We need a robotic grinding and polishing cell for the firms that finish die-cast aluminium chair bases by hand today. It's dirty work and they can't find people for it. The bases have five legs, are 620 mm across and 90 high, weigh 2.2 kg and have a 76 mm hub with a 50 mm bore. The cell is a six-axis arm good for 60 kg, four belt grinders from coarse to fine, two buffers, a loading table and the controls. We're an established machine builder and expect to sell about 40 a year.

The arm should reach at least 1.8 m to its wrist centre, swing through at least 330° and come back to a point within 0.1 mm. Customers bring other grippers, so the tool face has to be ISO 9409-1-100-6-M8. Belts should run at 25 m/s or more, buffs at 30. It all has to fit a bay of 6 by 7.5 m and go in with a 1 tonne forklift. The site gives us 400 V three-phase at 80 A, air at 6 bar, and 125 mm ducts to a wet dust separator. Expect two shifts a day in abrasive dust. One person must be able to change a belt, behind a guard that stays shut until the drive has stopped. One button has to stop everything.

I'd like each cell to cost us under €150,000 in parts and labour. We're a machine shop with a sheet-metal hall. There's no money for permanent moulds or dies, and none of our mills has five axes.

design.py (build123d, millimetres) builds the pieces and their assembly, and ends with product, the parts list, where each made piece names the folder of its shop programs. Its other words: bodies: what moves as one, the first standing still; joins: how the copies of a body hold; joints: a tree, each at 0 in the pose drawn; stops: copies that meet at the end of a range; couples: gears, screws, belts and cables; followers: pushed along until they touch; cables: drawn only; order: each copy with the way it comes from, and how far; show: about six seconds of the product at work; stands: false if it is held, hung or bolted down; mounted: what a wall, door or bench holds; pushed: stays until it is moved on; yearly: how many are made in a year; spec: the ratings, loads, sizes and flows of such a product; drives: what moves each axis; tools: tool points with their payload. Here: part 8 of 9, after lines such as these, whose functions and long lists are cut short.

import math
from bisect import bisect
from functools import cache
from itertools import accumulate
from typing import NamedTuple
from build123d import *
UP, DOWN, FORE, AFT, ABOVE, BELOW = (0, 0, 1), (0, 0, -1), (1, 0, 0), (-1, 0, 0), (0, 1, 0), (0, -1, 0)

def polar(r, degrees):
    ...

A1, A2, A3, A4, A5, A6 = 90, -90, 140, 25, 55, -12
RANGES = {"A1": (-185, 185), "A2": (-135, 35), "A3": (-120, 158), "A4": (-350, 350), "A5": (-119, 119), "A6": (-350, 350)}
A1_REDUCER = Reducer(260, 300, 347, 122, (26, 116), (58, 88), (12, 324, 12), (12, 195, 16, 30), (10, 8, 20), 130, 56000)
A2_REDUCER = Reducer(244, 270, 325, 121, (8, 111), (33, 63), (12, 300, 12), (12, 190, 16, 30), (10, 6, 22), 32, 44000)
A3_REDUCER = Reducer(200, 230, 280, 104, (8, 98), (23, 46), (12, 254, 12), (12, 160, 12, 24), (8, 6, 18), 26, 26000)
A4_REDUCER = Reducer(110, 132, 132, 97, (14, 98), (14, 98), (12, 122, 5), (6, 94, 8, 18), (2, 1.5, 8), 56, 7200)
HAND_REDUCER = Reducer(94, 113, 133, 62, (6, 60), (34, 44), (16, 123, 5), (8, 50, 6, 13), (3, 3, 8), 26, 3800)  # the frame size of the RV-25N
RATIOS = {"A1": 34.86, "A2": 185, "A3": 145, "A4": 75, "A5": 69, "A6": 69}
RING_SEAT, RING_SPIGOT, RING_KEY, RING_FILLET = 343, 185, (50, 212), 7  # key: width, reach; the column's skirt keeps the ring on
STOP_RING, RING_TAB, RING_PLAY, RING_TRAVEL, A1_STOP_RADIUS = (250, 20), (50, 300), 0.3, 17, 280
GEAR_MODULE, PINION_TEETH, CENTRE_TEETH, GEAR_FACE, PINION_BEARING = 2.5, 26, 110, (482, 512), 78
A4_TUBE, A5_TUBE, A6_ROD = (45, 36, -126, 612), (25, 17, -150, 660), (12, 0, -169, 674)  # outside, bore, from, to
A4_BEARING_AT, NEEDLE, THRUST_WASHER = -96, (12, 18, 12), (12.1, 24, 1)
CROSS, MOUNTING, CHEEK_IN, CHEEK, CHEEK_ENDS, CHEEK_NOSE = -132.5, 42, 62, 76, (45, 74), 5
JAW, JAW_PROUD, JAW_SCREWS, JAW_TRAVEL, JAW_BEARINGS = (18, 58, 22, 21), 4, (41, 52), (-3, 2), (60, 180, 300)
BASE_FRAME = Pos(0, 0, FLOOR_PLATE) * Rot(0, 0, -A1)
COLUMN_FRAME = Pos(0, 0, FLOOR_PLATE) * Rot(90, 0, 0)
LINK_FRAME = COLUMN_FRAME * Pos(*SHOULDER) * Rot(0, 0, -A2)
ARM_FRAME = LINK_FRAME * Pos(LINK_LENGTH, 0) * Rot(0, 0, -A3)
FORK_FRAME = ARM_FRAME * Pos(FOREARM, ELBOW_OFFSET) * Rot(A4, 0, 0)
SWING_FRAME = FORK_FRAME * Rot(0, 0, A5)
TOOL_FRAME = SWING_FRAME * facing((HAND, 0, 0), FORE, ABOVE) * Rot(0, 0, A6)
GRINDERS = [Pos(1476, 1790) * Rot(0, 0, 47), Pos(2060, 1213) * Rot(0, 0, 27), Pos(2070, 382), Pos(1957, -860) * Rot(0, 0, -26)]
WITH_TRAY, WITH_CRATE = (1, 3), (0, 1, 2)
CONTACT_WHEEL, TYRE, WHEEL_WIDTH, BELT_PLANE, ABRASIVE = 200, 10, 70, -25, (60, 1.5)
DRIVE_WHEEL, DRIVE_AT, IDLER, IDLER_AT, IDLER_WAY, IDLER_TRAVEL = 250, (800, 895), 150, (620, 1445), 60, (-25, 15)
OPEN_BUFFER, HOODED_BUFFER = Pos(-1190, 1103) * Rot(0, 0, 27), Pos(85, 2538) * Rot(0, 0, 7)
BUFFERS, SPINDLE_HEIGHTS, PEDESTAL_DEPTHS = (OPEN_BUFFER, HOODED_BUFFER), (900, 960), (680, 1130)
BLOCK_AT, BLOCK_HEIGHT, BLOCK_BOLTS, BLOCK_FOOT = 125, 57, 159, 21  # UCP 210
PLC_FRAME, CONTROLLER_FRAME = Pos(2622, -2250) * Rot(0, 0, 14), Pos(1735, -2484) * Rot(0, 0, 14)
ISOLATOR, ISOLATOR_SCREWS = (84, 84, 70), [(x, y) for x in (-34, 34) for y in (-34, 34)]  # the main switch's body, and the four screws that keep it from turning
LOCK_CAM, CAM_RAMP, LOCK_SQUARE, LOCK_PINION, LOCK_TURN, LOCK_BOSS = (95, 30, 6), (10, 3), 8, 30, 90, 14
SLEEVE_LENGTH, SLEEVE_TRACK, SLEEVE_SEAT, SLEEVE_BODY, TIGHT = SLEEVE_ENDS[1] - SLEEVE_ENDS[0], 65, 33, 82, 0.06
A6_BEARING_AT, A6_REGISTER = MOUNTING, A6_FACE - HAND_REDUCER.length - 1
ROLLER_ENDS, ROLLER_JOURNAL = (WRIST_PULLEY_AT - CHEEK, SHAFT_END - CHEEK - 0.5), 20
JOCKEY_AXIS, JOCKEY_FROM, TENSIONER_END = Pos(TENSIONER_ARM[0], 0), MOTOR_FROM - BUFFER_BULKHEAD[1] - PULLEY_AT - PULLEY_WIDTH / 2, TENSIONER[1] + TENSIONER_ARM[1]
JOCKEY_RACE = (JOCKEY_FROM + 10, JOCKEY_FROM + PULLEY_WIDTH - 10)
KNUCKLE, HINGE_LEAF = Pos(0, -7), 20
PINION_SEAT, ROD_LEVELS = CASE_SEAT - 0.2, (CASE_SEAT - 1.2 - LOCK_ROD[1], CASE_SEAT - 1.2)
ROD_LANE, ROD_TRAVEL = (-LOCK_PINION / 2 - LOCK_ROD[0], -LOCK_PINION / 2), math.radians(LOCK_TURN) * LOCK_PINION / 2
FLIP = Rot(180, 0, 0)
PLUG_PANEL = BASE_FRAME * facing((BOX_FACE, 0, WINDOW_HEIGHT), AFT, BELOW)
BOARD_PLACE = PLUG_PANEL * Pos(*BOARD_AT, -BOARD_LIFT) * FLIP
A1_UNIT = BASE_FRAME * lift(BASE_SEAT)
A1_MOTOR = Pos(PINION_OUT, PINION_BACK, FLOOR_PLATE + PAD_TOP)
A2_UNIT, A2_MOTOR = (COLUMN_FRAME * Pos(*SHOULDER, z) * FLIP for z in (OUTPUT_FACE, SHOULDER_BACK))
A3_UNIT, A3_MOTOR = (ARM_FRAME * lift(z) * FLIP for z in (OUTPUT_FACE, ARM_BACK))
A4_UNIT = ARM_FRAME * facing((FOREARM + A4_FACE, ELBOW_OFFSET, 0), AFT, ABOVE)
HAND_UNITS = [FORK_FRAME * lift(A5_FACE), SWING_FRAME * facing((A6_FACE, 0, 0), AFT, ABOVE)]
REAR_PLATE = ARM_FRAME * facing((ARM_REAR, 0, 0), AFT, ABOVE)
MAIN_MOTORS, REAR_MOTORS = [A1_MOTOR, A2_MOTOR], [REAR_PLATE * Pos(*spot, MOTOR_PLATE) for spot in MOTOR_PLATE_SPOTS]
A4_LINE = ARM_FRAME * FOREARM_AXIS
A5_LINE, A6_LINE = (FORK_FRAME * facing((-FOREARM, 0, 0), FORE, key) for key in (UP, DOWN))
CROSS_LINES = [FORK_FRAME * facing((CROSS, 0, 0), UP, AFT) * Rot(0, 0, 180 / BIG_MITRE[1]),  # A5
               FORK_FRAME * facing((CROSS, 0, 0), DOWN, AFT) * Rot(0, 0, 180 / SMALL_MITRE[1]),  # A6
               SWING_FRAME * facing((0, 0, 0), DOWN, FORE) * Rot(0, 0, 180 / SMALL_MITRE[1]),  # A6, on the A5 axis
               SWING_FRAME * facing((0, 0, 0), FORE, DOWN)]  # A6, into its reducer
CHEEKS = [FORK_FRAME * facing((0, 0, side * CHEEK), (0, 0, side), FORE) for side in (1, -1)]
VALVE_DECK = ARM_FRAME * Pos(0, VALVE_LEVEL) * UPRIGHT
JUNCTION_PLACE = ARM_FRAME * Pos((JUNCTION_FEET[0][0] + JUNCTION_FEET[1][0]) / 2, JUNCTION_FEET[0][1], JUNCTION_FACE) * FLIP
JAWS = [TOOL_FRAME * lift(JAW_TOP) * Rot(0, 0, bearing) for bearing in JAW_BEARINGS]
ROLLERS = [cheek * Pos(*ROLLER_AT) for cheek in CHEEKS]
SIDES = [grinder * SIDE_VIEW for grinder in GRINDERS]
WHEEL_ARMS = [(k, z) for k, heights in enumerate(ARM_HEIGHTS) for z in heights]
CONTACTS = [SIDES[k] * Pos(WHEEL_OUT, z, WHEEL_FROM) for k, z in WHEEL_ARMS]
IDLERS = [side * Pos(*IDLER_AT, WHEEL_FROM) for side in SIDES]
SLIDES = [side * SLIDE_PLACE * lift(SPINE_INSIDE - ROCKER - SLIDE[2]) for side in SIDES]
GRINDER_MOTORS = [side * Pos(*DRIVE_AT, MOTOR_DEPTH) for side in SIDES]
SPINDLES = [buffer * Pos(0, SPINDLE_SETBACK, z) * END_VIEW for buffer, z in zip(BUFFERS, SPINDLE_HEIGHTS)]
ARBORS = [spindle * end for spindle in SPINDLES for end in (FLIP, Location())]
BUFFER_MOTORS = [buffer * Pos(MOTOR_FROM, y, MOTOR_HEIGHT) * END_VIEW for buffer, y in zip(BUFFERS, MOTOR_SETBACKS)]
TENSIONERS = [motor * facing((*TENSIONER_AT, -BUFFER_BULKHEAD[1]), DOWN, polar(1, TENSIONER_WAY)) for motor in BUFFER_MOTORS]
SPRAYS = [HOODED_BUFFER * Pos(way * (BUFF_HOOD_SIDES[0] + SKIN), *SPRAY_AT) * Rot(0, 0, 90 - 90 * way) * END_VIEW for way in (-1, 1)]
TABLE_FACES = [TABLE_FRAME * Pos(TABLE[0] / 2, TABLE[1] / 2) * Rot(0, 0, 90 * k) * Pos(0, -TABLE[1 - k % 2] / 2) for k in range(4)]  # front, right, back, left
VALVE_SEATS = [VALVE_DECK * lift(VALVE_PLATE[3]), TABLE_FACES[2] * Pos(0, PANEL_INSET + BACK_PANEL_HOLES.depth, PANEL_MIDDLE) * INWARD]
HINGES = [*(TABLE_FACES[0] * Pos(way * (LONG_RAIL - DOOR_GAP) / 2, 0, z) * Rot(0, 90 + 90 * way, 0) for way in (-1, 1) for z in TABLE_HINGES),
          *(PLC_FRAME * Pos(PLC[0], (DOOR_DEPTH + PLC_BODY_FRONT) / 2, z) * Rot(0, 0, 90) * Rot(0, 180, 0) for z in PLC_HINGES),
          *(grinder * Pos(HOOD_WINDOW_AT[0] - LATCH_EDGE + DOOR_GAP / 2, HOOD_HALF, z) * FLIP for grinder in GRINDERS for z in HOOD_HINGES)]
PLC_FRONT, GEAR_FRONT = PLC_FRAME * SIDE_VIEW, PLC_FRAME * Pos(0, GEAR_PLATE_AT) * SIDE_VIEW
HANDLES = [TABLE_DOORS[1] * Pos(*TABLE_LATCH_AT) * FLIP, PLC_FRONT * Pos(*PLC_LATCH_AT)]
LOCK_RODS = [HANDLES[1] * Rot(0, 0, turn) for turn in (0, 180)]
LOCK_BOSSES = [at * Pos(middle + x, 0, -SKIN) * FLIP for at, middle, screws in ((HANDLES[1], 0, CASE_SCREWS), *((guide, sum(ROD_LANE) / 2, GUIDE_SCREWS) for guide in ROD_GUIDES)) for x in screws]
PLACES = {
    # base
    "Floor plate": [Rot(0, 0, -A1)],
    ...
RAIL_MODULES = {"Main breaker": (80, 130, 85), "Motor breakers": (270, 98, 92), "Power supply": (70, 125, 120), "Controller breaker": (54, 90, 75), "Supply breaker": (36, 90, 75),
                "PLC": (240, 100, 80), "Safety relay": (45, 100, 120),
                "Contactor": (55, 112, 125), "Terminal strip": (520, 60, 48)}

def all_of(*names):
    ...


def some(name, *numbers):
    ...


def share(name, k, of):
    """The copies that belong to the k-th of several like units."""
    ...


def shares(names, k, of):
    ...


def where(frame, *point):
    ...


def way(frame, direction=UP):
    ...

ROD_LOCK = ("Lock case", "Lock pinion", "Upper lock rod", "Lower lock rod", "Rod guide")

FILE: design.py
# ---- bodies ----

SERVO_FIXED, REDUCER_FIXED = ("case", "stator", "brake", "resolver", "bearing"), ("case", "bearing", "seal")


def servo_parts(name, k=0, of=1, parts=(*SERVO_FIXED, "rotor")):
    return shares([f"{name} {part}" for part in parts], k, of)


def reducer_parts(name, k=0, of=1, parts=(*REDUCER_FIXED, "output", "input")):
    return shares([f"{name} reducer {part}" for part in parts], k, of)


def fixed_servo(name):
    return servo_parts(name, parts=(*SERVO_FIXED, "screw"))


def cross_shaft(k, wheel):
    outer = [f"Cross shaft-{k + 1}", f"Seal sleeve-{k + 1}", WRIST_PULLEYS[k], *share("Bearing 6001 inner", k, 3)] if k < 3 else ["A6 input shaft-1"]
    return [*outer, wheel, f"Mitre shim-{k + 1}", *share("Short key", k, 5)]


def hood_hinges(k):
    return 2 * k + 8, 2 * k + 9


CROSS_WHEELS, WRIST_PULLEYS = all_of("A5 mitre wheel", "A6 mitre wheel"), all_of("Wrist pulley", "Plain wrist pulley")
WHEEL_COUNT, TUBE_CIRCLIP = len(CONTACTS), all_of("Circlip")[-1]
INTERLOCK_SCREW_PAIRS, TARGET_SCREW_PAIRS = ([some("Lock screw", n + 2 * k, n + 2 * k + 1) for k in range(4)] for n in (1, 9))
ROD_LOCK_SCREWS = all_of("Lock screw")[-len(LOCK_BOSSES):]
BUFF_NAMES = all_of("White buff", "Red buff", "Sisal buff", "Black buff")
ABRASIVE_BELTS = all_of("Belt P400", "Belt P240", "Belt P120", "Belt P60")
FLAT_BELTS, BUFF_DISCS = all_of("Short flat belt", "Long flat belt"), all_of("Large buff disc", "Small buff disc")
DOOR_CONTROLS = [*all_of("White button", "Green button", "Stop button", "Yellow button"), *some("Selector switch", 1, 2, 3, 4)]
SHELL_EARTH, DOOR_EARTH = ([f"Earth boss-{k}", f"Earth lug-{k + 8}", f"Earth screw-{k + 7}"] for k in (1, 2))
COLUMN_PLUGS, ARM_PLUGS, FORK_PLUGS, SWING_PLUGS = (some("Grease plug", *numbers) for numbers in ((2, 3, 4), (5, 6), (7, 8), (9, 10)))

BODIES = {
    "cell": ["Floor plate-1"],
    "column": [*all_of("Column", "Cable sleeve", "A1 case screw", "A2 case screw"), *reducer_parts("A1", parts=REDUCER_FIXED), *reducer_parts("A2", parts=REDUCER_FIXED),
               *fixed_servo("Main servo"), *some("Stop pin", 1, 3), *some("Stop buffer", 1, 3), "Cable bung-1", *COLUMN_PLUGS],
    "A1 stop ring": ["Stop ring-1"],
    "A1 centre gear": ["A1 reducer input-1"],
    "A1 rotor": ["Main servo rotor-1", "A1 pinion-1", "Hub set screw-7"],
    "A2 rotor": ["Main servo rotor-2", "A2 reducer input-1"],
    "link arm": [*all_of("Link arm", "A2 reducer output", "A2 output screw", "A3 reducer output", "A3 output screw", "Hub spacer", "Hub cover", "Hub boss", "Hub cover screw"),
                 "Stop pin-2", "Stop buffer-2", *some("Conduit clamp", 1, 2), *some("Clamp screw", 1, 2)],
    "forearm": [*all_of("Arm housing", "A3 case screw", "Inspection plug", "Motor plate", "Motor plate screw", "Rear belt", "Bearing 6009 outer", "Valve plate", "Valve plate screw",
                        "Junction box", "Junction box screw", "Wrist housing", "Wrist housing screw", "A4 case screw", "Plate dowel", "Sight plug", "Harness sleeve", "Wrist servo washer"),
                *reducer_parts("A3", parts=REDUCER_FIXED), *reducer_parts("A4", parts=REDUCER_FIXED), *fixed_servo("Elbow servo"), *fixed_servo("Wrist servo"),
                *shares(("Valve island", "Air regulator", "Valve screw"), 0, 2), "Conduit clamp-3", "Clamp screw-3", "Diamond pin-5", *ARM_PLUGS],
    "A3 rotor": ["Elbow servo rotor-1", "A3 reducer input-1"],
    "A4 rotor": ["Wrist servo rotor-1", "A4 servo pulley-1", "Pulley set screw-1"],
    "A5 rotor": ["Wrist servo rotor-2", "A5 servo pulley-1", "Pulley set screw-2"],
    "A4 tube": all_of("A4 tube", "A4 pulley", "A4 pulley key", "A4 input key", "A4 reducer input", "Bearing 6009 inner", "Bearing 6805 outer"),
    "fork": [*all_of("Fork", "Fork screw", "A4 reducer output", "Bearing 6005 outer", "Cartridge", "Cartridge screw", "Bearing 6001 outer", "Bearing 6812 inner", "Wrist belt",
                     "Cheek cover", "Cover screw", "Roller stud", "Roller screw", "Cartridge seal", "Cartridge O-ring", "Tube seal"), TUBE_CIRCLIP,
             *reducer_parts("Hand", 0, 2, REDUCER_FIXED), *share("Hand case screw", 0, 2), *FORK_PLUGS],
    **{f"A{k + 4} roller": [f"Tension roller-{k}"] for k in (1, 2)},
    "A5 tube": all_of("A5 tube", "A5 pulley", "A5 pulley key", "A5 pinion key", "A5 mitre pinion", "Bearing 6805 inner", "Bearing 6005 inner", "Needle bush", "Needle seal",
                      "Steady bush", "Steady jacket", "Steady spacer", "Pinion shim"),
    "A6 shaft": [*all_of("A6 shaft", "Thrust washer", "Wave washer", "Coupling", "Coupling key", "A6 pinion key", "A6 mitre pinion"), "Mitre shim-5", "Wrist servo rotor-3"],
    "A5 cross shaft": cross_shaft(0, CROSS_WHEELS[0]),
    "A6 cross shaft": cross_shaft(1, CROSS_WHEELS[1]),
    "A6 centre shaft": cross_shaft(2, CROSS_WHEELS[2]),
    "A6 input": [*cross_shaft(3, CROSS_WHEELS[3]), "Bearing 6301 inner-1", "Hand reducer input-2"],
    "A5 input": ["A5 input shaft-1", WRIST_PULLEYS[3], "Hand reducer input-1", *share("Short key", 4, 5)],
    "swing": [*all_of("Swing housing", "A5 output screw", "Bearing 6812 outer", "Bearing 6301 outer", "Swing circlip", "Swing seal"), "Hand reducer output-1", *reducer_parts("Hand", 1, 2, REDUCER_FIXED),
              *share("Hand case screw", 1, 2), *some("Diamond pin", 1, 2), *SWING_PLUGS],
    "hand": [*all_of("Tool flange", "Tool flange screw", "Dowel", "Adapter", "Adapter screw", "Gripper body", "Gripper screw", "Drive dog", "Dog screw"), "Hand reducer output-2",
             *some("Diamond pin", 3, 4), "Chair base-1"],
    **{f"jaw {k + 1}": shares(("Gripper jaw", "Finger", "Finger screw"), k, 3) for k in range(3)},
    **{f"grinder {k + 1} drive": [*shares(("Grinder motor rotor", "Drive wheel"), k, 4), f"Hub set screw-{k + 1}"] for k in range(4)},
    **{f"grinder {k + 1} slide": [f"Air slide table-{k + 1}", *(f"{name}-{WHEEL_COUNT + k + 1}" for name in ("Bearing 3204 inner", "Axle spacer", "Axle washer", "Axle screw"))] for k in range(4)},
    **{f"grinder {k + 1} idler": [f"Idler-{k + 1}", *(f"{name}-{WHEEL_COUNT + k + 1}" for name in ("Bearing 3204 outer", "Circlip"))] for k in range(4)},
    **{f"contact wheel {k + 1}": [f"{name}-{k + 1}" for name in ("Contact wheel", "Tyre", "Bearing 3204 outer", "Circlip")] for k in range(WHEEL_COUNT)},
    **{f"buffer {k + 1} motor": [*shares(("Buffer motor rotor", "Motor pulley"), k, 2), f"Hub set screw-{k + 5}"] for k in range(2)},
    **{f"buffer {k} jockey": [f"Tensioner roller-{k}"] for k in (1, 2)},
    **{f"buffer {k + 1} spindle": [*shares(("Spindle", "Spindle key", "Spindle pulley", "Pillow ring", "Buff flange", "Left-hand nut", "Right-hand nut"), k, 2),
                                   *BUFF_NAMES[2 * k:2 * k + 2], *BUFF_DISCS[4 * k:4 * k + 4]] for k in range(2)},
    "left door": ["Left door-1", *some("Hinge leaf", 1, 2)],
    **{f"grinder {k + 1} door": [*shares(("Hood door", "Door target"), k, 4), f"Door grip-{k + 1}", *TARGET_SCREW_PAIRS[k], *some("Hinge leaf", *hood_hinges(k))] for k in range(4)},
    "right door": ["Right door-1", *some("Hinge leaf", 3, 4), "Door handle-1", "Ring nut-1"],
    "cabinet door": [*all_of("Cabinet door", "Touch panel", "Touch panel glass", "Touch panel screw", "Door lock", "Door seal", "Lock boss", "Lock case", "Rod guide"), *ROD_LOCK_SCREWS,
                     *some("Hinge leaf", 5, 6, 7), *DOOR_CONTROLS, *some("Ring nut", *range(2, 13)), *DOOR_EARTH],
    "lock": all_of("Lock spindle", "Lock pinion", "Lock cam", "Cam screw"),
    **{f"{name} rod": [f"{name.title()} lock rod-1"] for name in ("upper", "lower")},
}

# ---- joins ----


def join(how, first, *others):
    return [[first, other, how] for other in others]


def paired(how, firsts, seconds):
    return [[a, b, how] for a, b in zip(firsts, seconds)]


def grinder_welds(k):
    one = lambda name: f"{name}-{k + 1}"
    return [*join("weld", one("Grinder footing"), *share("Skid", k, 4), one("Grinder tub")), *join("weld", one("Grinder deck"), one("Grinder tub"), one("Spine"), one("Pillar")),
            *join("weld", one("Spine"), one("Mast"), one("Hood wrap"), one("Pillar"), one("Motor well"), one("Rocker bar"), *share("Hood post", k, 4)),
            *paired("weld", map(one, ("Pillar", "Motor well", "Hood wrap")), map(one, ("Pillar cap", "Motor seat", "Duct spigot")))]


def pedestal_welds(name, k):
    return [*(weld for face in all_of(f"{name} face") for weld in join("weld", face, *all_of(f"{name} wall", f"{name} bulkhead", f"{name} top"))),
            *join("weld", f"{name} face-1", *share("Bearing pad", k, 2))]


TABLE_RAILS = [(f"{name} top rail-{k}", f"{name} low rail-{k}") for k in (1, 2) for name in ("Long", "Side")]
JOINS = [
    *paired("press", all_of("Cable sleeve", "Sleeve seal", "Dowel"), ["Column-1", "A1 reducer output-1", "Tool flange-1"]),
    *paired("press", all_of("Bearing 6009 outer", "Tube seal", "Bearing 6812 outer", "Swing seal", "Bearing 6301 inner"),
            ["Arm housing-1", "A4 reducer output-1", "Swing housing-1", "Swing housing-1", "A6 input shaft-1"]),
    *join("press", "A4 tube-1", *all_of("A4 pulley", "Bearing 6009 inner")),
    *join("press", "A5 tube-1", *all_of("A5 pulley", "Bearing 6805 inner", "Bearing 6005 inner", "Needle bush", "Needle seal", "Steady jacket")), ["A5 tube-1", "A5 mitre pinion-1", "glue"],
    *join("press", "A6 shaft-1", *all_of("Coupling", "A6 mitre pinion")),
    *paired("press", all_of("Stop pin"), ["Column-1", "Link arm-1", "Column-1"]), *paired("press", all_of("Stop buffer"), all_of("Stop pin")), ["Cable bung-1", "Cable sleeve-1", "press"],
    ["Cable bung-2", "Base-1", "press"],
    *paired("press", all_of("Diamond pin", "Plate dowel"), [*some("Swing housing", 1, 1), *some("Tool flange", 1, 1), *some("Arm housing", 1, 1)]),
    *paired("glue", all_of("Harness sleeve", "Hub boss"), all_of("Arm housing", "Hub cover")),
    ["Swing circlip-1", "Swing housing-1", "snap"], [TUBE_CIRCLIP, "A4 reducer output-1", "snap"],
    *paired("press", all_of("Cross shaft", "A6 input shaft"), CROSS_WHEELS),
    *paired("press", [*some("Cross shaft", 1, 2, 3), "A5 input shaft-1"], WRIST_PULLEYS),
    *(fit for k in range(3) for fit in join("press", f"Cross shaft-{k + 1}", *share("Bearing 6001 inner", k, 3), f"Seal sleeve-{k + 1}")),
    *paired("press", all_of("Cartridge seal"), all_of("Cartridge")),
    ["A5 input shaft-1", "Hand reducer input-1", "press"],
    # belt grinders: MIG welds
    *(weld for k in range(4) for weld in grinder_welds(k)),
    *paired("glue", all_of("Tyre"), all_of("Contact wheel")),
    *paired("press", all_of("Bearing 3204 outer"), all_of("Contact wheel", "Idler")),
    *paired("snap", all_of("Circlip"), all_of("Contact wheel", "Idler")),
    *(weld for k in range(8) for weld in join("weld", f"Skid-{k + 1}", *share("Skid foot", k, 8))),
    *([f"{half}-{n}", f"{sheet}-{k + 1}", "weld"] for k in range(4) for n in hood_hinges(k) for half, sheet in (("Hinge frame", "Hood side"), ("Hinge leaf", "Hood door"))),
    *paired("snap", all_of("Hood door", "Pillar cover"), all_of("Door grip")),
    *paired("rests", all_of("Crate"), ["Grinder deck-1", "Tray-1", "Grinder deck-3"]),
    # buffers
    *pedestal_welds("Open", 0), *paired("weld", all_of("Open foot"), all_of("Open face")), *paired("weld", some("Open face", 1, 1, 2, 2), all_of("Flare")),
    *paired("weld", some("Stay", 1, 2, 3, 4), some("Open wall", 1, 1, 2, 2)), *paired("weld", some("Stay", 1, 2, 3, 4), some("Guard side", 1, 1, 2, 2)),
    *(weld for n in range(2) for weld in join("weld", f"Guard side-{n + 1}", f"Guard wrap-{n + 1}", *share("Guard post", n, 2))), ["Gun bar-1", "Open top-1", "weld"],
    *pedestal_welds("Hooded", 1), *join("weld", "Buffer frame-1", *all_of("Frame rib", "Hooded foot", "Hooded face", "Buff hood side")),
    *paired("weld", all_of("Buff hood side"), some("Buff hood wrap", 1, 1, 2, 2)), *join("weld", "Bonnet-1", *some("Buff hood side", 1, 3)),
    *paired("weld", some("Stay", 5, 6), some("Buff hood side", 1, 3)),
    *paired("weld", some("Duct spigot", 5, 6, 7, 8), all_of("Guard wrap", "Buff hood wrap")), ["Compound pot-1", "Buffer frame-1", "rests"],
    *paired("press", all_of("Spindle pulley"), all_of("Spindle")), *paired("press", all_of("Pillow ring"), some("Spindle", 1, 1, 2, 2)),
    # table and cabinets
    *paired("weld", all_of("Foot plate"), all_of("Table leg")),
    *(weld for k, rails in enumerate(TABLE_RAILS) for leg in (k + 1, (k + 1) % 4 + 1) for weld in join("weld", f"Table leg-{leg}", *rails)),
    *(weld for panel, rails in zip(("Table side-1", "Table back-1", "Table side-2"), TABLE_RAILS[1:]) for weld in join("weld", panel, *rails)),
    *join("weld", "Table deck-1", *all_of("Long top rail", "Side top rail", "Rim post")), *paired("glue", all_of("Mandrel"), all_of("Rest block")),
    *paired("weld", all_of("Hinge frame"), [*some("Table leg", 1, 1, 2, 2), *["Cabinet shell-1"] * 3]),
    *paired("weld", all_of("Hinge leaf"), [*["Left door-1"] * 2, *["Right door-1"] * 2, *["Cabinet door-1"] * 3]),
    *join("glue", "Table deck-1", *all_of("Mat")), *paired("rests", some("Chair base", 2, 3), all_of("Mat")),
    *join("weld", "Cabinet shell-1", *all_of("Cabinet plinth", "Cabinet roof")), *([stud, "Cabinet shell-1", "weld"] for stud in all_of("Gear post")),
    *paired("snap", all_of(*RAIL_MODULES), some("DIN rail", 1, 1, 1, 1, 1, 2, 2, 2, 2, 3)),
    *paired("weld", all_of("Cabinet lintel", "Earth boss", "Anchor lug"), [*all_of("Cabinet plinth", "Cabinet roof", "Cabinet shell", "Cabinet door"), *some("Cabinet plinth", 1, 1)]),
    ["Door seal-1", "Cabinet door-1", "glue"], *join("weld", "Cabinet door-1", *all_of("Lock boss")),
    *paired("weld", all_of("Seal crossbar", "Seal upright"), [*all_of("Cabinet lintel"), *some("Cabinet shell", 1, 1)]),
    *join("snap", "Cabinet shell-1", *all_of("Filter fan", "Exit filter")), ["Touch panel-1", "Touch panel glass-1", "glue"], ["Controller-1", "Controller plinth-1", "rests"],
]

# ---- joints, gearing and drives ----


def hinge(name, on, moves, frame, point=(0, 0, 0), axis=UP, **more):
    return {"name": name, "type": "hinge", "on": on, "moves": moves, "at": where(frame, *point), "axis": way(frame, axis), **more}


def spinner(body, on, frame, z=0):
    return hinge(body, on, body, frame, (0, 0, z))


def travel(axis, now):
    return {"range": [end - now for end in RANGES[axis]]}


JOINTS = [
    hinge("A1", "cell", "column", A1_UNIT, (0, 0, A1_REDUCER.length / 2), **travel("A1", A1)),
    hinge("A2", "column", "link arm", A2_UNIT, (0, 0, A2_REDUCER.length / 2), **travel("A2", A2)),
    hinge("A3", "link arm", "forearm", A3_UNIT, (0, 0, A3_REDUCER.length / 2), **travel("A3", A3)),
    hinge("A4", "forearm", "fork", A4_UNIT, (0, 0, A4_REDUCER.length / 2), DOWN, **travel("A4", A4)),
    hinge("A5", "fork", "swing", FORK_FRAME, **travel("A5", A5)),
    hinge("A6", "swing", "hand", HAND_UNITS[1], (0, 0, HAND_REDUCER.length / 2), DOWN, **travel("A6", A6)),
    hinge("A1 stop ring", "cell", "A1 stop ring", BASE_FRAME, (0, 0, RING_SEAT + STOP_RING[1] / 2), range=[-RING_TRAVEL, RING_TRAVEL]),
    *({"name": f"jaw {k + 1}", "type": "slide", "on": "hand", "moves": f"jaw {k + 1}", "at": where(jaw, JAW_SCREWS[0], 0, -10), "axis": way(jaw, FORE), "range": [JAW_TRAVEL[0], 0]}
      for k, jaw in enumerate(JAWS)),
    spinner("A1 centre gear", "column", A1_UNIT, 80), spinner("A1 rotor", "column", A1_MOTOR, 20), spinner("A2 rotor", "column", A2_MOTOR, 20),
    spinner("A3 rotor", "forearm", A3_MOTOR, 15), spinner("A4 rotor", "forearm", REAR_MOTORS[0] * FLIP, -10), spinner("A5 rotor", "forearm", REAR_MOTORS[1] * FLIP, -10),
    spinner("A4 tube", "forearm", A4_LINE, A4_BEARING_AT), spinner("A5 tube", "fork", A5_LINE, A5_TUBE[3] - 20), spinner("A6 shaft", "fork", A6_LINE, A5_TUBE[3] - 6),
    spinner("A5 cross shaft", "fork", CROSS_LINES[0], CHEEK), spinner("A6 cross shaft", "fork", CROSS_LINES[1], CHEEK), spinner("A5 input", "fork", FORK_FRAME, CHEEK),
    spinner("A6 centre shaft", "swing", CROSS_LINES[2], CHEEK), spinner("A6 input", "swing", CROSS_LINES[3], A6_BEARING_AT + 6),
    *(spinner(f"A{k + 5} roller", "fork", roller, sum(ROLLER_ENDS) / 2) for k, roller in enumerate(ROLLERS)),
    *(spinner(f"grinder {k + 1} drive", "cell", motor, 30) for k, motor in enumerate(GRINDER_MOTORS)),
    *({"name": f"grinder {k + 1} slide", "type": "slide", "on": "cell", "moves": f"grinder {k + 1} slide", "at": where(slide, 0, 0, 15), "axis": way(slide, FORE), "range": list(IDLER_TRAVEL)}
      for k, slide in enumerate(SLIDES)),
    *(spinner(f"grinder {k + 1} idler", f"grinder {k + 1} slide", idler, WHEEL_WIDTH / 2) for k, idler in enumerate(IDLERS)),
    *(spinner(f"contact wheel {k + 1}", "cell", wheel, WHEEL_WIDTH / 2) for k, wheel in enumerate(CONTACTS)),
    *(spinner(f"buffer {k + 1} motor", "cell", motor, 30) for k, motor in enumerate(BUFFER_MOTORS)),
    *(spinner(f"buffer {k + 1} spindle", "cell", spindle, BLOCK_AT) for k, spindle in enumerate(SPINDLES)),
    *(spinner(f"buffer {k + 1} jockey", "cell", at * JOCKEY_AXIS, sum(JOCKEY_RACE) / 2) for k, at in enumerate(TENSIONERS)),
    *(hinge(door, "cell", door, HINGES[k] * KNUCKLE, axis=DOWN, range=[0, swing]) for door, k, swing in (("left door", 0, 110), ("right door", 2, 110))),
    *(hinge(f"grinder {k + 1} door", "cell", f"grinder {k + 1} door", HINGES[hood_hinges(k)[0] - 1] * KNUCKLE, axis=DOWN, range=[0, 110]) for k in range(4)),
    hinge("cabinet door", "cell", "cabinet door", HINGES[4] * KNUCKLE, axis=DOWN, range=[0, 204], after={"lock": LOCK_TURN}),
    hinge("lock", "cabinet door", "lock", HANDLES[1], range=[0, LOCK_TURN], holds_by=["Lock spindle-1", "Door lock-1"]),
    *({"name": f"{name} rod", "type": "slide", "on": "cabinet door", "moves": f"{name} rod", "at": where(rod, sum(ROD_LANE) / 2, 0, sum(ROD_LEVELS) / 2), "axis": way(rod, ABOVE),
       "range": [-ROD_TRAVEL, 0]} for name, rod in zip(("upper", "lower"), LOCK_RODS)),
]


def geared(follows, drive, ratio, follower, driver, **more):
    return {"follows": follows, "drive": drive, "ratio": ratio, "between": [follower, driver], **more}


def belted(follows, drive, follower, driver, belt, **more):
    return {"follows": follows, "drive": drive, "between": [follower, driver], "belt": belt, **more}

# The wrist's shafts are nested, so A4 also turns the A5 and A6 trains, and A5 the A6 train. The controller makes up for it; each couple lists its own axis alone
COUPLES = [
    geared("A1 centre gear", "A1", RATIOS["A1"], "A1 reducer input-1", "A1 reducer output-1", unit=True),
    geared("A1 rotor", "A1 centre gear", -CENTRE_TEETH / PINION_TEETH, "A1 pinion-1", "A1 reducer input-1"),
    geared("A2 rotor", "A2", RATIOS["A2"], "A2 reducer input-1", "A2 reducer output-1", unit=True),
    geared("A3 rotor", "A3", -RATIOS["A3"], "A3 reducer input-1", "A3 reducer output-1", unit=True),
    geared("A4 tube", "A4", -RATIOS["A4"], "A4 reducer input-1", "A4 reducer output-1", unit=True),
    belted("A4 rotor", "A4 tube", "A4 servo pulley-1", "A4 pulley-1", "Rear belt-1"),
    geared("A5 input", "A5", -RATIOS["A5"], "Hand reducer input-1", "Hand reducer output-1", unit=True),
    belted("A5 cross shaft", "A5 input", "Wrist pulley-1", "Plain wrist pulley-2", "Wrist belt-1"),
    geared("A5 tube", "A5 cross shaft", 1, "A5 mitre pinion-1", "A5 mitre wheel-1"),
    belted("A5 rotor", "A5 tube", "A5 servo pulley-1", "A5 pulley-1", "Rear belt-2"),
    geared("A6 input", "A6", -RATIOS["A6"], "Hand reducer input-2", "Hand reducer output-2", unit=True),
    geared("A6 centre shaft", "A6 input", -1, "A6 mitre wheel-2", "A6 mitre wheel-3"),
    belted("A6 cross shaft", "A6 centre shaft", "Wrist pulley-2", "Plain wrist pulley-1", "Wrist belt-2"),
    geared("A6 shaft", "A6 cross shaft", 1, "A6 mitre pinion-1", "A6 mitre wheel-1"),
    belted("A5 roller", "A5 input", "Tension roller-1", "Plain wrist pulley-2", "Wrist belt-1", crossed=True),
    belted("A6 roller", "A6 centre shaft", "Tension roller-2", "Plain wrist pulley-1", "Wrist belt-2", crossed=True),
    *(belted(f"grinder {k + 1} idler", f"grinder {k + 1} drive", f"Idler-{k + 1}", f"Drive wheel-{k + 1}", ABRASIVE_BELTS[k]) for k in range(4)),
    *(belted(f"contact wheel {n + 1}", f"grinder {k + 1} drive", f"Tyre-{n + 1}", f"Drive wheel-{k + 1}", ABRASIVE_BELTS[k]) for n, (k, _) in enumerate(WHEEL_ARMS)),
    *(belted(f"buffer {k + 1} spindle", f"buffer {k + 1} motor", f"Spindle pulley-{k + 1}", f"Motor pulley-{k + 1}", FLAT_BELTS[k]) for k in range(2)),
    *(belted(f"buffer {k + 1} jockey", f"buffer {k + 1} motor", f"Tensioner roller-{k + 1}", f"Motor pulley-{k + 1}", FLAT_BELTS[k], crossed=True) for k in range(2)),
    *(geared(f"{name} rod", "lock", -ROD_TRAVEL / LOCK_TURN, f"{name.title()} lock rod-1", "Lock pinion-1", unit=True) for name in ("upper", "lower")),
]


def drive(joint, fixed, moving, rated, peak, speed, **more):
    return {"joint": joint, "by": [fixed, moving], "rated": rated, "peak": peak, "speed": speed, **more}


def servo_drive(joint, servo, k, *rating, **more):
    return drive(joint, f"{servo} servo stator-{k}", f"{servo} servo rotor-{k}", *rating, brake=True, **more)


DRIVES = [
    servo_drive("A1", "Main", 1, 1960, 4900, 128), servo_drive("A2", "Main", 2, 3130, 7800, 102), servo_drive("A3", "Elbow", 1, 1560, 3900, 128),
    # The A6 motor turns with A5 as well as with A4
    servo_drive("A4", "Wrist", 1, 300, 750, 260), servo_drive("A5", "Wrist", 2, 245, 600, 245, **{"with": "A4"}), servo_drive("A6", "Wrist", 3, 200, 500, 322, **{"with": "A4"}),
    *(drive(f"jaw {k}", "Gripper body-1", f"Gripper jaw-{k}", 1900, 1900, 30) for k in (1, 2, 3)),
    *(drive(f"grinder {k} drive", f"Grinder motor frame-{k}", f"Grinder motor rotor-{k}", 17, 50, 13200) for k in (1, 2, 3, 4)),
    *(drive(f"grinder {k} slide", f"Air slide body-{k}", f"Air slide table-{k}", 480, 480, 100) for k in (1, 2, 3, 4)),
    *(drive(f"buffer {k} motor", f"Buffer motor frame-{k}", f"Buffer motor rotor-{k}", *rating) for k, rating in ((1, (36, 90, 8640)), (2, (24, 60, 12900)))),  # 37 and 33 m/s at the buffs
]

# ---- order of assembly ----


def put(copies, frame=Location(), direction=UP, distance=80):
    return {"put": [copies] if isinstance(copies, str) else copies, "from": way(frame, direction), "travel": distance}


def first(copies):
    return {"put": [copies] if isinstance(copies, str) else copies}


def drive_in(copies, distance=70):
    """Screws and studs come along their own axes; those that lie parallel go in one step."""
    steps = {}
    for copy in copies:
        name, _, k = copy.rpartition("-")
        steps.setdefault(tuple(round(v, 4) + 0 for v in way(PLACES[name][int(k) - 1])), []).append(copy)
    return [put(batch, PLACES[batch[0].rpartition("-")[0]][int(batch[0].rpartition("-")[2]) - 1], UP, distance) for batch in steps.values()]


def round_corner(copies, frame, *moves):
    return {**first(copies), "path": [way(frame, move) for move in moves]}


def group(name, *steps):
    return {"group": name, "steps": list(steps)}


def station(name, *steps):
    """It is built aside and lowered into its place."""
    return [group(name, *steps), put(f"@{name}", distance=2200)]


def wound(belt):
    """A wrist belt is endless, and is hooked over its pulleys; a flat belt is spliced round them."""
    return {"put": [belt], "in_place": "wound"}


def bearing(number, k=1):
    return [f"Bearing {number} inner-{k}", f"Bearing {number} outer-{k}"]


def cartridge_steps(k):
    """Each bearing is pressed to the collar by its inner ring, and slides into the cartridge."""
    line, one = CROSS_LINES[k], lambda name: f"{name}-{k + 1}"
    return [group(f"cross shaft {k + 1}", first(one("Cross shaft")), put(bearing("6001", 2 * k + 1), line, DOWN, 35)),
            group(f"cartridge {k + 1}", first(one("Cartridge")), {**first(one("Cartridge O-ring")), "in_place": "opened"}, put(f"@cross shaft {k + 1}", line, DOWN, 90),
                  put(bearing("6001", 2 * k + 2), line, UP, 50), put(one("Seal sleeve"), line, UP, 40), put(one("Cartridge seal"), line, UP, 40), put(one("Mitre shim"), line, DOWN, 25),
                  put(share("Short key", k, 5), line, FORE, 6), put(CROSS_WHEELS[k], line, DOWN, 30), put(WRIST_PULLEYS[k], line, UP, 20))]


ARM_ORDER = [
    first("Floor plate-1"),
    group("base", first("Base-1"), put("Stop ring-1", distance=30), put("Drain O-ring-1", distance=20), *drive_in(["Grease plug-1"], 15)),
    group("pedestal", first("Column-1"), *drive_in(some("Stop pin", 1, 3), 45), *drive_in([*some("Stop buffer", 1, 3), *COLUMN_PLUGS], 35), put("Cable sleeve-1", direction=DOWN, distance=SLEEVE_LENGTH + 10),
          put("Cable bung-1", direction=DOWN, distance=SLEEVE_LENGTH + 10), put(reducer_parts("A1"), direction=DOWN, distance=220), *drive_in(all_of("A1 case screw")),
          put("Sleeve seal-1", direction=DOWN, distance=60), put("@base", direction=DOWN, distance=80), *drive_in(all_of("A1 output screw")),
          put("Cable bung-2", direction=DOWN, distance=120)),
    put("@pedestal"), *(round_corner(f"Base bolt-{k + 1}", BASE_FRAME, (0, 0, 60), (*polar(400, 30 + 60 * k), 0)) for k in range(6)),
    group("plug panel", first("Plug panel-1"), *drive_in(all_of("Panel socket", "Motor socket", "Air port", "Socket nut", "Air port nut", "Board spacer"), 30),
          *drive_in(all_of("Motor socket screw"), 35), put("Earth lug-1", PLUG_PANEL, UP, 10), *drive_in(all_of("Base earth screw", "Earth nut"), 20),
          put("Resolver board-1", BOARD_PLACE, UP, 20), *drive_in(all_of("Board screw"), 10)),
    put("@plug panel", PLUG_PANEL), *drive_in(all_of("Plug panel screw"), 20),
    group("A1 motor", first(servo_parts("Main servo", 0, 2)), put("A1 pinion-1", direction=DOWN), *drive_in(["Hub set screw-7"], 20)),
    put("@A1 motor", distance=100), *drive_in(share("Main servo screw", 0, 2), 40),
    put(reducer_parts("A2"), COLUMN_FRAME, UP, 180), *drive_in(all_of("A2 case screw")), put(servo_parts("Main servo", 1, 2), A2_MOTOR, UP, 100), *drive_in(share("Main servo screw", 1, 2), 40),
    group("link arm", first("Link arm-1"), *drive_in(["Stop pin-2"], 45), *drive_in(["Stop buffer-2"], 35), put(some("Conduit clamp", 1, 2), LINK_FRAME),
          *drive_in(some("Clamp screw", 1, 2), 20)),
    put("@link arm", LINK_FRAME), *drive_in(all_of("A2 output screw")),
    group("forearm", first("Arm housing-1"), put("Harness sleeve-1", ARM_FRAME, UP, 220), *drive_in(["Plate dowel-1", "Diamond pin-5", *ARM_PLUGS], 15),
          put(reducer_parts("A3"), ARM_FRAME, UP, 240), *drive_in(all_of("A3 case screw", "Inspection plug")),
          put(servo_parts("Elbow servo"), A3_MOTOR), *drive_in(all_of("Elbow servo screw"), 40), put("Conduit clamp-3", ARM_FRAME), *drive_in(["Clamp screw-3"], 20),
          put("Junction box-1", JUNCTION_PLACE), *drive_in(all_of("Junction box screw"), 20), put("Valve plate-1", VALVE_DECK), *drive_in(all_of("Valve plate screw"), 25),
          put(["Valve island-1", "Air regulator-1"], VALVE_DECK), *drive_in(share("Valve screw", 0, 2), 120)),
    put("@forearm", ARM_FRAME, DOWN), *drive_in(all_of("A3 output screw"), 150),
    *drive_in(all_of("Hub spacer"), 110), *(group(f"hub cover {k}", first(f"Hub cover-{k}"), put(f"Hub boss-{k}", LINK_FRAME, UP, 10)) for k in (1, 2)),
    *(put(f"@hub cover {k}", LINK_FRAME, UP, 100) for k in (1, 2)), *drive_in(all_of("Hub cover screw"), 100),
    put("Wrist housing-1", A4_LINE), *drive_in(all_of("Wrist housing screw"), 140), put(reducer_parts("A4"), A4_LINE, UP, 110), *drive_in(all_of("A4 case screw"), 120),
    group("A4 tube", first("A4 tube-1"), put(bearing("6009"), A4_LINE, DOWN, 50), put(all_of("A4 pulley key", "A4 input key"), A4_LINE, FORE, 8),
          put("A4 pulley-1", A4_LINE, DOWN, 30)),
    put("@A4 tube", A4_LINE, DOWN, 820), put("Rear belt-1", A4_LINE, DOWN, 50),
    group("inner shafts", first("A5 tube-1"), put(bearing("6805"), A5_LINE, DOWN, 35), put("Steady spacer-2", A5_LINE, UP, 390), put("Needle seal-2", A5_LINE, UP, 20),
          put("Needle bush-2", A5_LINE, UP, 15), put(all_of("Steady bush", "Steady jacket"), A5_LINE, DOWN, 440), put("Steady spacer-1", A5_LINE, DOWN, 420),
          put("Needle bush-1", A5_LINE, DOWN, 50), put("Needle seal-1", A5_LINE, DOWN, 40), put("A6 shaft-1", A5_LINE, DOWN, 830), put("Thrust washer-1", A6_LINE, DOWN, 25),
          put("Wave washer-1", A6_LINE, DOWN, 25), put("A5 pulley key-1", A5_LINE, FORE, 6), put("Coupling key-1", A6_LINE, FORE, 6), put("A5 pulley-1", A5_LINE, DOWN, 70),
          put("Coupling-1", A6_LINE, DOWN, 60)),
    put("@inner shafts", A5_LINE, DOWN, 880), put("Rear belt-2", A4_LINE, DOWN, 50),
    put("Tube seal-1", A5_LINE, UP, 60), put(bearing("6005"), A5_LINE, UP, 50), put(TUBE_CIRCLIP, A5_LINE, UP, 40), put("Pinion shim-1", A5_LINE, UP, 40),
    round_corner("A5 pinion key-1", A5_LINE, (4, 0, 0), (0, 0, 40)), put("A5 mitre pinion-1", A5_LINE, UP, 40),
    put("Thrust washer-2", A6_LINE, UP, 20), put("Mitre shim-5", A6_LINE, UP, 20), put("A6 pinion key-1", A6_LINE, FORE, 4), put("A6 mitre pinion-1", A6_LINE, UP, 20),
    put("Motor plate-1", REAR_PLATE), *drive_in(all_of("Motor plate screw"), 25),
    *(step for k in range(2) for step in (group(f"A{k + 4} motor", first(servo_parts("Wrist servo", k, 3)), put(f"A{k + 4} servo pulley-1", REAR_PLATE, DOWN, 45),
                                                   *drive_in([f"Pulley set screw-{k + 1}"], 15)), put(f"@A{k + 4} motor", REAR_PLATE))),
    put(servo_parts("Wrist servo", 2, 3), REAR_PLATE), *drive_in(all_of("Wrist servo washer"), 10), *drive_in(all_of("Wrist servo screw"), 30), put(all_of("Sight plug"), REAR_PLATE, UP, 20),
    put("Fork-1", FORK_FRAME, FORE), *drive_in([*all_of("Fork screw"), *FORK_PLUGS], 100),
    *(step for k in range(3) for step in cartridge_steps(k)), put("@cartridge 1", CROSS_LINES[0]), put("@cartridge 2", CROSS_LINES[1]),
    group("A6 pinion", first("A6 input shaft-1"), put(bearing("6301"), CROSS_LINES[3], DOWN, 40), put("Mitre shim-4", CROSS_LINES[3], DOWN, 25),
          put(share("Short key", 3, 5), CROSS_LINES[3], FORE, 6), put(CROSS_WHEELS[3], CROSS_LINES[3], DOWN, 30)),
    group("flange", first("Tool flange-1"), put(some("Diamond pin", 3, 4), TOOL_FRAME, DOWN, 15)),
    group("swing", first("Swing housing-1"), put(bearing("6812"), SWING_FRAME, DOWN, 25), put("Swing seal-1", SWING_FRAME, DOWN, 15),
          put("@A6 pinion", SWING_FRAME, FORE, 150), put("Swing circlip-1", SWING_FRAME, FORE, 100),
          *drive_in(SWING_PLUGS, 15), put(some("Diamond pin", 1, 2), SWING_FRAME, UP, 30), put(reducer_parts("Hand", 1, 2), SWING_FRAME, FORE),
          *drive_in(share("Hand case screw", 1, 2)), put("@flange", TOOL_FRAME), *drive_in(all_of("Tool flange screw"), 50)),
    put("@swing", FORK_FRAME, FORE, 160), put(reducer_parts("Hand", 0, 2), FORK_FRAME), *drive_in([*share("Hand case screw", 0, 2), *all_of("A5 output screw")]),
    put("@cartridge 3", CROSS_LINES[2]), *drive_in(all_of("Cartridge screw"), 20),
    group("A5 input", first("A5 input shaft-1"), put(share("Short key", 4, 5), FORK_FRAME, FORE, 6), put(WRIST_PULLEYS[3], FORK_FRAME, UP, 20)), put("@A5 input", FORK_FRAME, UP, 40),
    wound("Wrist belt-1"), wound("Wrist belt-2"), *(put(shares(("Roller stud", "Tension roller"), k, 2), cheek, UP, 55) for k, cheek in enumerate(CHEEKS)), *drive_in(all_of("Roller screw"), 60),
    *(put(f"Cheek cover-{k + 1}", cheek, UP, 55) for k, cheek in enumerate(CHEEKS)), *drive_in(all_of("Cover screw"), 65),
    put("Dowel-1", TOOL_FRAME, UP, 12), put("Adapter-1", TOOL_FRAME, UP, 20), *drive_in(all_of("Adapter screw"), 125), put(all_of("Gripper body", "Gripper jaw"), TOOL_FRAME, UP, 20),
    *drive_in(all_of("Gripper screw")), put(all_of("Finger"), TOOL_FRAME, UP, 20), put("Drive dog-1", TOOL_FRAME, UP, 20), *drive_in(all_of("Finger screw", "Dog screw"), 30),
    put("Chair base-1", TOOL_FRAME),
]


def wheel_steps(wheel, n, place, tyre=()):
    return [group(f"wheel {n}", first(wheel), *(put(copy, place) for copy in tyre), put(bearing("3204", n), place, UP, 50), put(f"Circlip-{n}", place, UP, 30)),
            put(f"Axle spacer-{n}", place, DOWN, 40), put(f"@wheel {n}", place, DOWN, 60), put(f"Axle washer-{n}", place, DOWN, 40), *drive_in([f"Axle screw-{n}"], 100)]


def grinder_steps(k):
    one, side, panels = lambda name: f"{name}-{k + 1}", SIDES[k], (2 * k, 2 * k + 1)
    slide = group(f"slide {k + 1}", first(shares(("Air slide body", "Air slide table"), k, 4)), put(one("Slide sensor"), SLIDES[k], BELOW, 20), *drive_in(share("Switch screw", k, 6), 25))
    steps = [first(one("Grinder footing")), put(share("Skid", k, 4), direction=DOWN), put(share("Skid foot", k, 4), direction=DOWN, distance=110), put(one("Grinder tub")), put(one("Grinder deck")), put(one("Spine")),
             put([one("Mast"), one("Motor well"), one("Rocker bar"), *share("Hood post", k, 4)], side, DOWN), put(one("Motor seat"), side, DOWN, 220), put(one("Pillar"), side),
             put(one("Pillar cap")), put(one("Hood wrap"), side, DOWN, 260), *drive_in([one("Duct spigot")], 20),
             *drive_in([*share("Pressure gauge", k, 4), one("Belt regulator"), one("Belt valve")], 50),
             *(round_corner(f"Ring nut-{n + 15}", side, (190, 0, 0), (0, rise, 0), (0, 0, -400)) for n, rise in zip(panels, (180, -150))),  # by the service window
             put(one("Pillar grommet"), GRINDERS[k], FORE, 20), put(one("Spine grommet"), side, DOWN, 20), put(one("Service cover"), side, DOWN, 250),
             put(one("Pillar cover"), side, UP, 30), *drive_in([*share("Service screw", k, 4), f"Door grip-{k + 5}"], 250),
             put(shares(("Grinder motor frame", "Grinder motor rotor"), k, 4), side, UP, 130), *drive_in(share("Grinder motor screw", k, 4), 280), put(one("Drive wheel"), side, DOWN, 250),
             round_corner(one("Hub set screw"), side, (0, 130, 0), (0, 0, -300)),
             slide, put(f"@slide {k + 1}", side, DOWN, 250), *drive_in(share("Air slide screw", k, 4), 30), *wheel_steps(one("Idler"), WHEEL_COUNT + k + 1, IDLERS[k])]
    for n in (n for n, (grinder, _) in enumerate(WHEEL_ARMS) if grinder == k):
        steps += [put(f"Wheel arm-{n + 1}", side, DOWN, 220), *drive_in(share("Wheel arm screw", n, WHEEL_COUNT), 260), *wheel_steps(f"Contact wheel-{n + 1}", n + 1, CONTACTS[n], [f"Tyre-{n + 1}"])]
    for n in (n for n, grinder in enumerate(WITH_TRAY) if grinder == k):
        steps += [put(f"Tray-{n + 1}", side, AFT, 600), round_corner(share("Tray screw", n, 2), side, (0, 15, 0), (-400, 0, 0)), *drive_in(share("Lap screw", n, 2), 20),
                  round_corner(share("Lap nut", n, 2), side, (0, 0, -20), (-650, 0, 0))]
    guard = group(f"hood side {k + 1}", first(one("Hood side")), put(f"@hood door {k + 1}", side, DOWN, 40), *drive_in([one("Door grip")], 25), put(one("Door target"), side, UP, 30),
                  put(one("Door interlock"), side, UP, 30), *drive_in(INTERLOCK_SCREW_PAIRS[k] + TARGET_SCREW_PAIRS[k], 15))
    return station(f"grinder {k + 1}", *steps, put(ABRASIVE_BELTS[k], side, DOWN, 200), door_steps(f"hood door {k + 1}", one("Hood door"), hood_hinges(k)), guard,
                   put(f"@hood side {k + 1}", side, DOWN, 60), *drive_in(share("Hood side screw", k, 4), 20))


def spindle_steps(k):
    one, line = lambda name: f"{name}-{k + 1}", SPINDLES[k]
    steps = [group(f"spindle {k + 1}", first(one("Spindle")), put(one("Spindle key"), line, FORE, 12), put(one("Spindle pulley"), line, UP, 360),
                   *(put([f"Pillow block-{n + 1}", f"Pillow ring-{n + 1}"], ARBORS[n], UP, 270) for n in (2 * k, 2 * k + 1)),
                   *(put(copy, ARBORS[n], UP, 130) for n, nut in ((2 * k, "Left-hand nut"), (2 * k + 1, "Right-hand nut"))
                     for copy in (f"Buff flange-{2 * n + 1}", BUFF_DISCS[2 * n], BUFF_NAMES[n], BUFF_DISCS[2 * n + 1], f"Buff flange-{2 * n + 2}", one(nut)))),
             put(f"@spindle {k + 1}", line, AFT, 600), *drive_in(share("Pillow block bolt", k, 2), 500),
             group(f"buffer motor {k + 1}", first(shares(("Buffer motor frame", "Buffer motor rotor"), k, 2)), put(one("Motor pulley"), line, DOWN), *drive_in([f"Hub set screw-{k + 5}"], 20))]
    tensioner = round_corner([one("Tensioner"), one("Tensioner roller")], BUFFER_MOTORS[k], (0, 0, -100), (175, -85, 0), (0, 0, -300))  # by the far wall's window, past the pulley
    return [*steps, put(f"@buffer motor {k + 1}", line, UP, 200), *drive_in(share("Buffer motor bolt", k, 2), 90), tensioner, *drive_in([one("Tensioner screw")], 280), wound(FLAT_BELTS[k]),
            put(one("Belt cover"), line, DOWN, 20), *drive_in(share("Belt cover screw", k, 2), 15),
            *(round_corner(some(name, 4 * k + n, 4 * k + n + 2), BUFFERS[k], (0, 0, 30), (outward, 0, 0)) for name in ("Foot nut", "Foot screw") for n, outward in ((1, -250), (2, 250)))]


def pedestal_steps(name, k):
    return [first(f"{name} face-1"), put(all_of(f"{name} wall", f"{name} bulkhead"), BUFFERS[k], ABOVE), put(f"{name} face-2", BUFFERS[k], ABOVE), put(f"{name} top-1"),
            put(share("Bearing pad", k, 2), BUFFERS[k], BELOW)]


BUFFER_ORDER = [
    *(group(f"guard {n + 1}", first(f"Guard side-{n + 1}"), put(share("Stay", n, 3), ARBORS[n], DOWN), put([f"Guard wrap-{n + 1}", *share("Guard post", n, 2)], ARBORS[n]),
            *drive_in([f"Duct spigot-{n + 5}"], 20)) for n in range(2)),
    *station("open buffer", *pedestal_steps("Open", 0), put(all_of("Flare"), direction=DOWN, distance=460), put(all_of("Open foot"), direction=DOWN), put("Gun bar-1"),
             put("@guard 1", ARBORS[0]), put("@guard 2", ARBORS[1]), *spindle_steps(0), *drive_in(all_of("Guard door"), 30), *drive_in(all_of("Guard screw"), 15),
             put(all_of("Compound gun"), OPEN_BUFFER, BELOW), *drive_in(all_of("Gun screw"), 250)),
    *(group(f"hood {n + 1}", first(f"Buff hood side-{2 * n + 1}"), put(f"Stay-{n + 5}", SPRAYS[n]), put(f"Buff hood wrap-{n + 1}", SPRAYS[n]), put(f"Buff hood side-{2 * n + 2}", SPRAYS[n]),
            *drive_in([f"Duct spigot-{n + 7}"], 20)) for n in range(2)),
    *station("hooded buffer", *pedestal_steps("Hooded", 1), put("Buffer frame-1", direction=DOWN), put(all_of("Frame rib", "Hooded foot"), direction=DOWN, distance=160), put("Bonnet-1"),
             put("Bonnet grommet-1", HOODED_BUFFER, ABOVE, 420),
             put("@hood 1", SPRAYS[0]), put("@hood 2", SPRAYS[1]), *(put(f"Hose grommet-{n + 1}", at, DOWN, 20) for n, at in enumerate(PLACES["Hose grommet"])),
             put(all_of("Baffle"), HOODED_BUFFER, BELOW, 650), *drive_in(all_of("Baffle screw", "Clamping lever", "Face bolt"), 20),
             *(round_corner(some("Baffle nut", *numbers), HOODED_BUFFER, (inward, 0, 0), (0, -650, 0)) for numbers, inward in (((1, 2, 5), 15), ((3, 4, 6), -15))),
             *(round_corner(f"Spray gun-{n + 1}", spray, (0, 0, 18), (400 - 800 * n, 0, 0)) for n, spray in enumerate(SPRAYS)),
             *spindle_steps(1)),
]


def door_steps(name, door, hinges, *fittings, then=()):
    return group(name, first(door), *(put([f"Hinge frame-{k}", f"Hinge leaf-{k}"], HINGES[k - 1], BELOW, 20) for k in hinges),
                 *(step for copies in fittings for step in drive_in(copies, 60)), *then)


TABLE_ORDER = [
    door_steps("left door", "Left door-1", (1, 2)), door_steps("right door", "Right door-1", (3, 4), ["Door handle-1"], ["Ring nut-1"]),
    group("table", first("Table leg-1"), *(step for k, rails in enumerate(TABLE_RAILS) for step in [put(list(rails), TABLE_FACES[k], BELOW), put(f"Table leg-{k + 2}", TABLE_FACES[k], FORE)][:1 + (k < 3)]),
          *(put(panel, face, BELOW) for panel, face in zip(("Table side-1", "Table back-1", "Table side-2"), TABLE_FACES[1:])), put(all_of("Foot plate"), direction=DOWN), put("Table deck-1"),
          put(all_of("Rim post")), put("Table grommet-1", TABLE_FACES[2], BELOW, 20), put(["Valve island-2", "Air regulator-2"], VALVE_SEATS[1], UP, 1250), *drive_in(share("Valve screw", 1, 2), 1250),
          put(all_of("Door catch"), distance=30), *drive_in(all_of("Catch screw"), 30), put(["@left door"], TABLE_FACES[0], BELOW), put(["@right door"], TABLE_FACES[0], BELOW),
          put(all_of("Rest block", "Teaching pin")), put(all_of("Mandrel")), *drive_in(all_of("Deck screw", "Levelling screw"), 55), put(all_of("Mat"), distance=110),
          *drive_in(all_of("Front rim", "Side rim"), 20), *drive_in(all_of("Rim screw"), 15)),
    put("@table"), put(some("Chair base", 2, 3)),
]

CABINET_ORDER = [
    group("gear plate", first("Gear plate-1"), put(all_of("DIN rail", "Inverter"), GEAR_FRONT), *drive_in(all_of("Rail screw", "Inverter screw"), 12), put(all_of(*RAIL_MODULES), GEAR_FRONT, UP, 20)),
    door_steps("cabinet door", "Cabinet door-1", (5, 6, 7), all_of("Lock boss"), *([copy] for copy in DOOR_EARTH), [*DOOR_CONTROLS, *all_of("Door lock", "Lock spindle")],
               some("Ring nut", *range(2, 13)), all_of("Touch panel", "Touch panel glass"), all_of("Touch panel screw"),
               then=[put(all_of(*ROD_LOCK), PLC_FRONT, DOWN, 40), *drive_in(ROD_LOCK_SCREWS, 20), *drive_in(["Lock cam-1"], 20), *drive_in(["Cam screw-1"], 20)]),
    *station("cabinet", first("Cabinet shell-1"), put("Cabinet plinth-1", direction=DOWN), put("Cabinet roof-1"), put(all_of("Gear post"), GEAR_FRONT, UP, 420),
             put(all_of("Cabinet lintel"), PLC_FRAME, BELOW), put(all_of("Seal upright"), PLC_FRAME, BELOW), put(all_of("Seal crossbar"), PLC_FRAME, BELOW),
             put(all_of("Anchor lug"), PLC_FRAME, ABOVE), *(put(copy, GEAR_FRONT, UP, 420) for copy in SHELL_EARTH),
             put("Cable entry-1", distance=20), put("Window trim-1", PLC_FRAME, ABOVE, 20),
             put("@gear plate", GEAR_FRONT, UP, 400), *drive_in(all_of("Gear plate screw"), 400), put(all_of("Filter fan", "Exit filter"), PLC_FRAME, FORE, 90),
             put(all_of("Stack light foot", "Green light", "Amber light", "Red light")), *drive_in(["Main switch-1", "Selector switch-5", *all_of("Eye bolt")], 50),
             round_corner("Ring nut-13", PLC_FRAME, (70, 0, 0), (0, -300, 0)), round_corner("Main switch body-1", PLC_FRAME, (55, 0, 0), (0, -320, 0)), *drive_in(all_of("Switch screw")[-len(ISOLATOR_SCREWS):], 25),
             round_corner(["Ring nut-14", *all_of("Eye bolt nut")], PLC_FRAME, (0, 0, -40), (0, -300, 0)),
             {**round_corner("@cabinet door", PLC_FRAME, (17, 0, 0), (0, -80, 0)), "aside": {f"{name} lock rod-1": [0, 0, way * ROD_TRAVEL] for name, way in (("Upper", -1), ("Lower", 1))}},
             {**first("Door seal-1"), "in_place": "poured"}),  # after the hinges are welded
    put("Controller plinth-1"), put(all_of("Controller", "Controller door", "Controller port", "Controller lock", "Pendant", "Pendant screen", "Pendant stop")),
]

ORDER = [*ARM_ORDER, *(step for k in range(4) for step in grinder_steps(k)),
         *(round_corner(f"Crate-{n + 1}", GRINDERS[k], (0, 0, 20), (-700, 0, 0)) for n, k in enumerate(WITH_CRATE)),
         *BUFFER_ORDER, *TABLE_ORDER, *drive_in(some("Earth lug", *range(2, 9)), 10), *drive_in(some("Earth screw", *range(1, 8)), 15),
         round_corner("Compound pot-1", HOODED_BUFFER, (0, 0, 10), (500, 0, 0)), *CABINET_ORDER]

# ---- cables and hoses ----
# Supply: 400 V three-phase, 80 A, in single cores of 25 mm2 through the main switch, the main breaker and both contactors.
#   A 32 A breaker feeds the robot controller, a 6 A one the power supply. 24 V 10 A from it for the PLC, safety relay, contactor coils, touch panel, lamps, fan,
#   sensors and valves. 600 V DC link, 20 A, and 24 V 8 A for the brakes and the resolver board, from the robot controller.
# Earth: from the cabinet's earth terminals to a screw of its own on the cabinet, its door, each grinder and buffer, and the table; the arm's from the robot controller.
#   Column and arm housing are bonded, not through their joints, but by the earth core of each motor cable, drawn as one with it
# A1 and A2 motors (13 A, 40 A peak) and their brakes: the controller's servo drives, by the motor cable, X30 and one 12 mm cable each.
# A3 motor (8 A, 24 A peak), A4 to A6 motors (4 A, 12 A peak) and their brakes: by X30, the 24 mm harness, the junction box and one 10 mm cable each.
# Six resolvers: inputs J1 to J6 of the resolver board, by 7 mm cables and, for A3 to A6, the 10 mm trunk with its tails; the board reports by X31 and the data cable.
# Through A1: the motor and resolver cables, harness, trunk and conduit are PUR robot lines, rated for torsion of +-360 degrees a metre. They twist freely between
#   the two bungs. They are clamped untwisted with A1 at 0, the middle of its range, with 4 of slack in the 24 mm lines and 8 in the others.
#   They wind round each other as A1 turns, and are drawn straight from bung to bung
# Gripper valves and jaw sensors: the PLC's outputs and inputs, by X41 and the 24 mm conduit. Their air: the table's regulator, by the air port and the same conduit.
#   Three spiral lines, each 2 m long in a 0.42 m coil, go on to the gripper: A4, A5 and A6 at their ends draw out 1.2 m together.
# Grinder motors (8 A) and buffer motors (11 A): one inverter each, behind a 16 A breaker and two contactors in series, by one 14 mm cable each.
# Air: 6 bar, by the supply hose to the table's regulator. The valve island behind it feeds the grinders (one valve), the guns (a valve each) and the compound pot,
#   by a bundle of six tubes, drawn as one hose
#   Each grinder's own regulator sets its belt's tension, and its hand valve slackens that belt alone. The pot presses compound to the two spray guns.
# Grinder signals, 24 V, by a 12 mm cable that is looped from grinder to grinder, with two 5 mm tails at each joint. The slide's sensor reports to the PLC while the idler stands within 8 of its working place:
#   lost air, an open hand valve or a broken belt stops that inverter and, by the fieldbus, the arm. The doors' interlocks lie in series with the stop button's two channels;
#   the PLC gives a door's bolt current only once its inverter has reported standstill and both contactors have dropped.
# Stack light, buttons and touch panel: the PLC, by the door loom.
# Stop button: two channels into the safety relay, which by the safety cable stops the arm and sets its brakes at once. The inverters brake the wheels within 10 s;
#   after 12 s the relay takes their torque off and drops both contactors.

WORLD, BLACK_CABLE, GREY_CABLE, RED_HOSE, EARTH_WIRE = Location(), "black rubber", "grey rubber", "#d8321e rubber", "#8fae2c rubber"


def on(body, frame, *points):
    return [(body, (frame * Pos(*point)).position) for point in points]
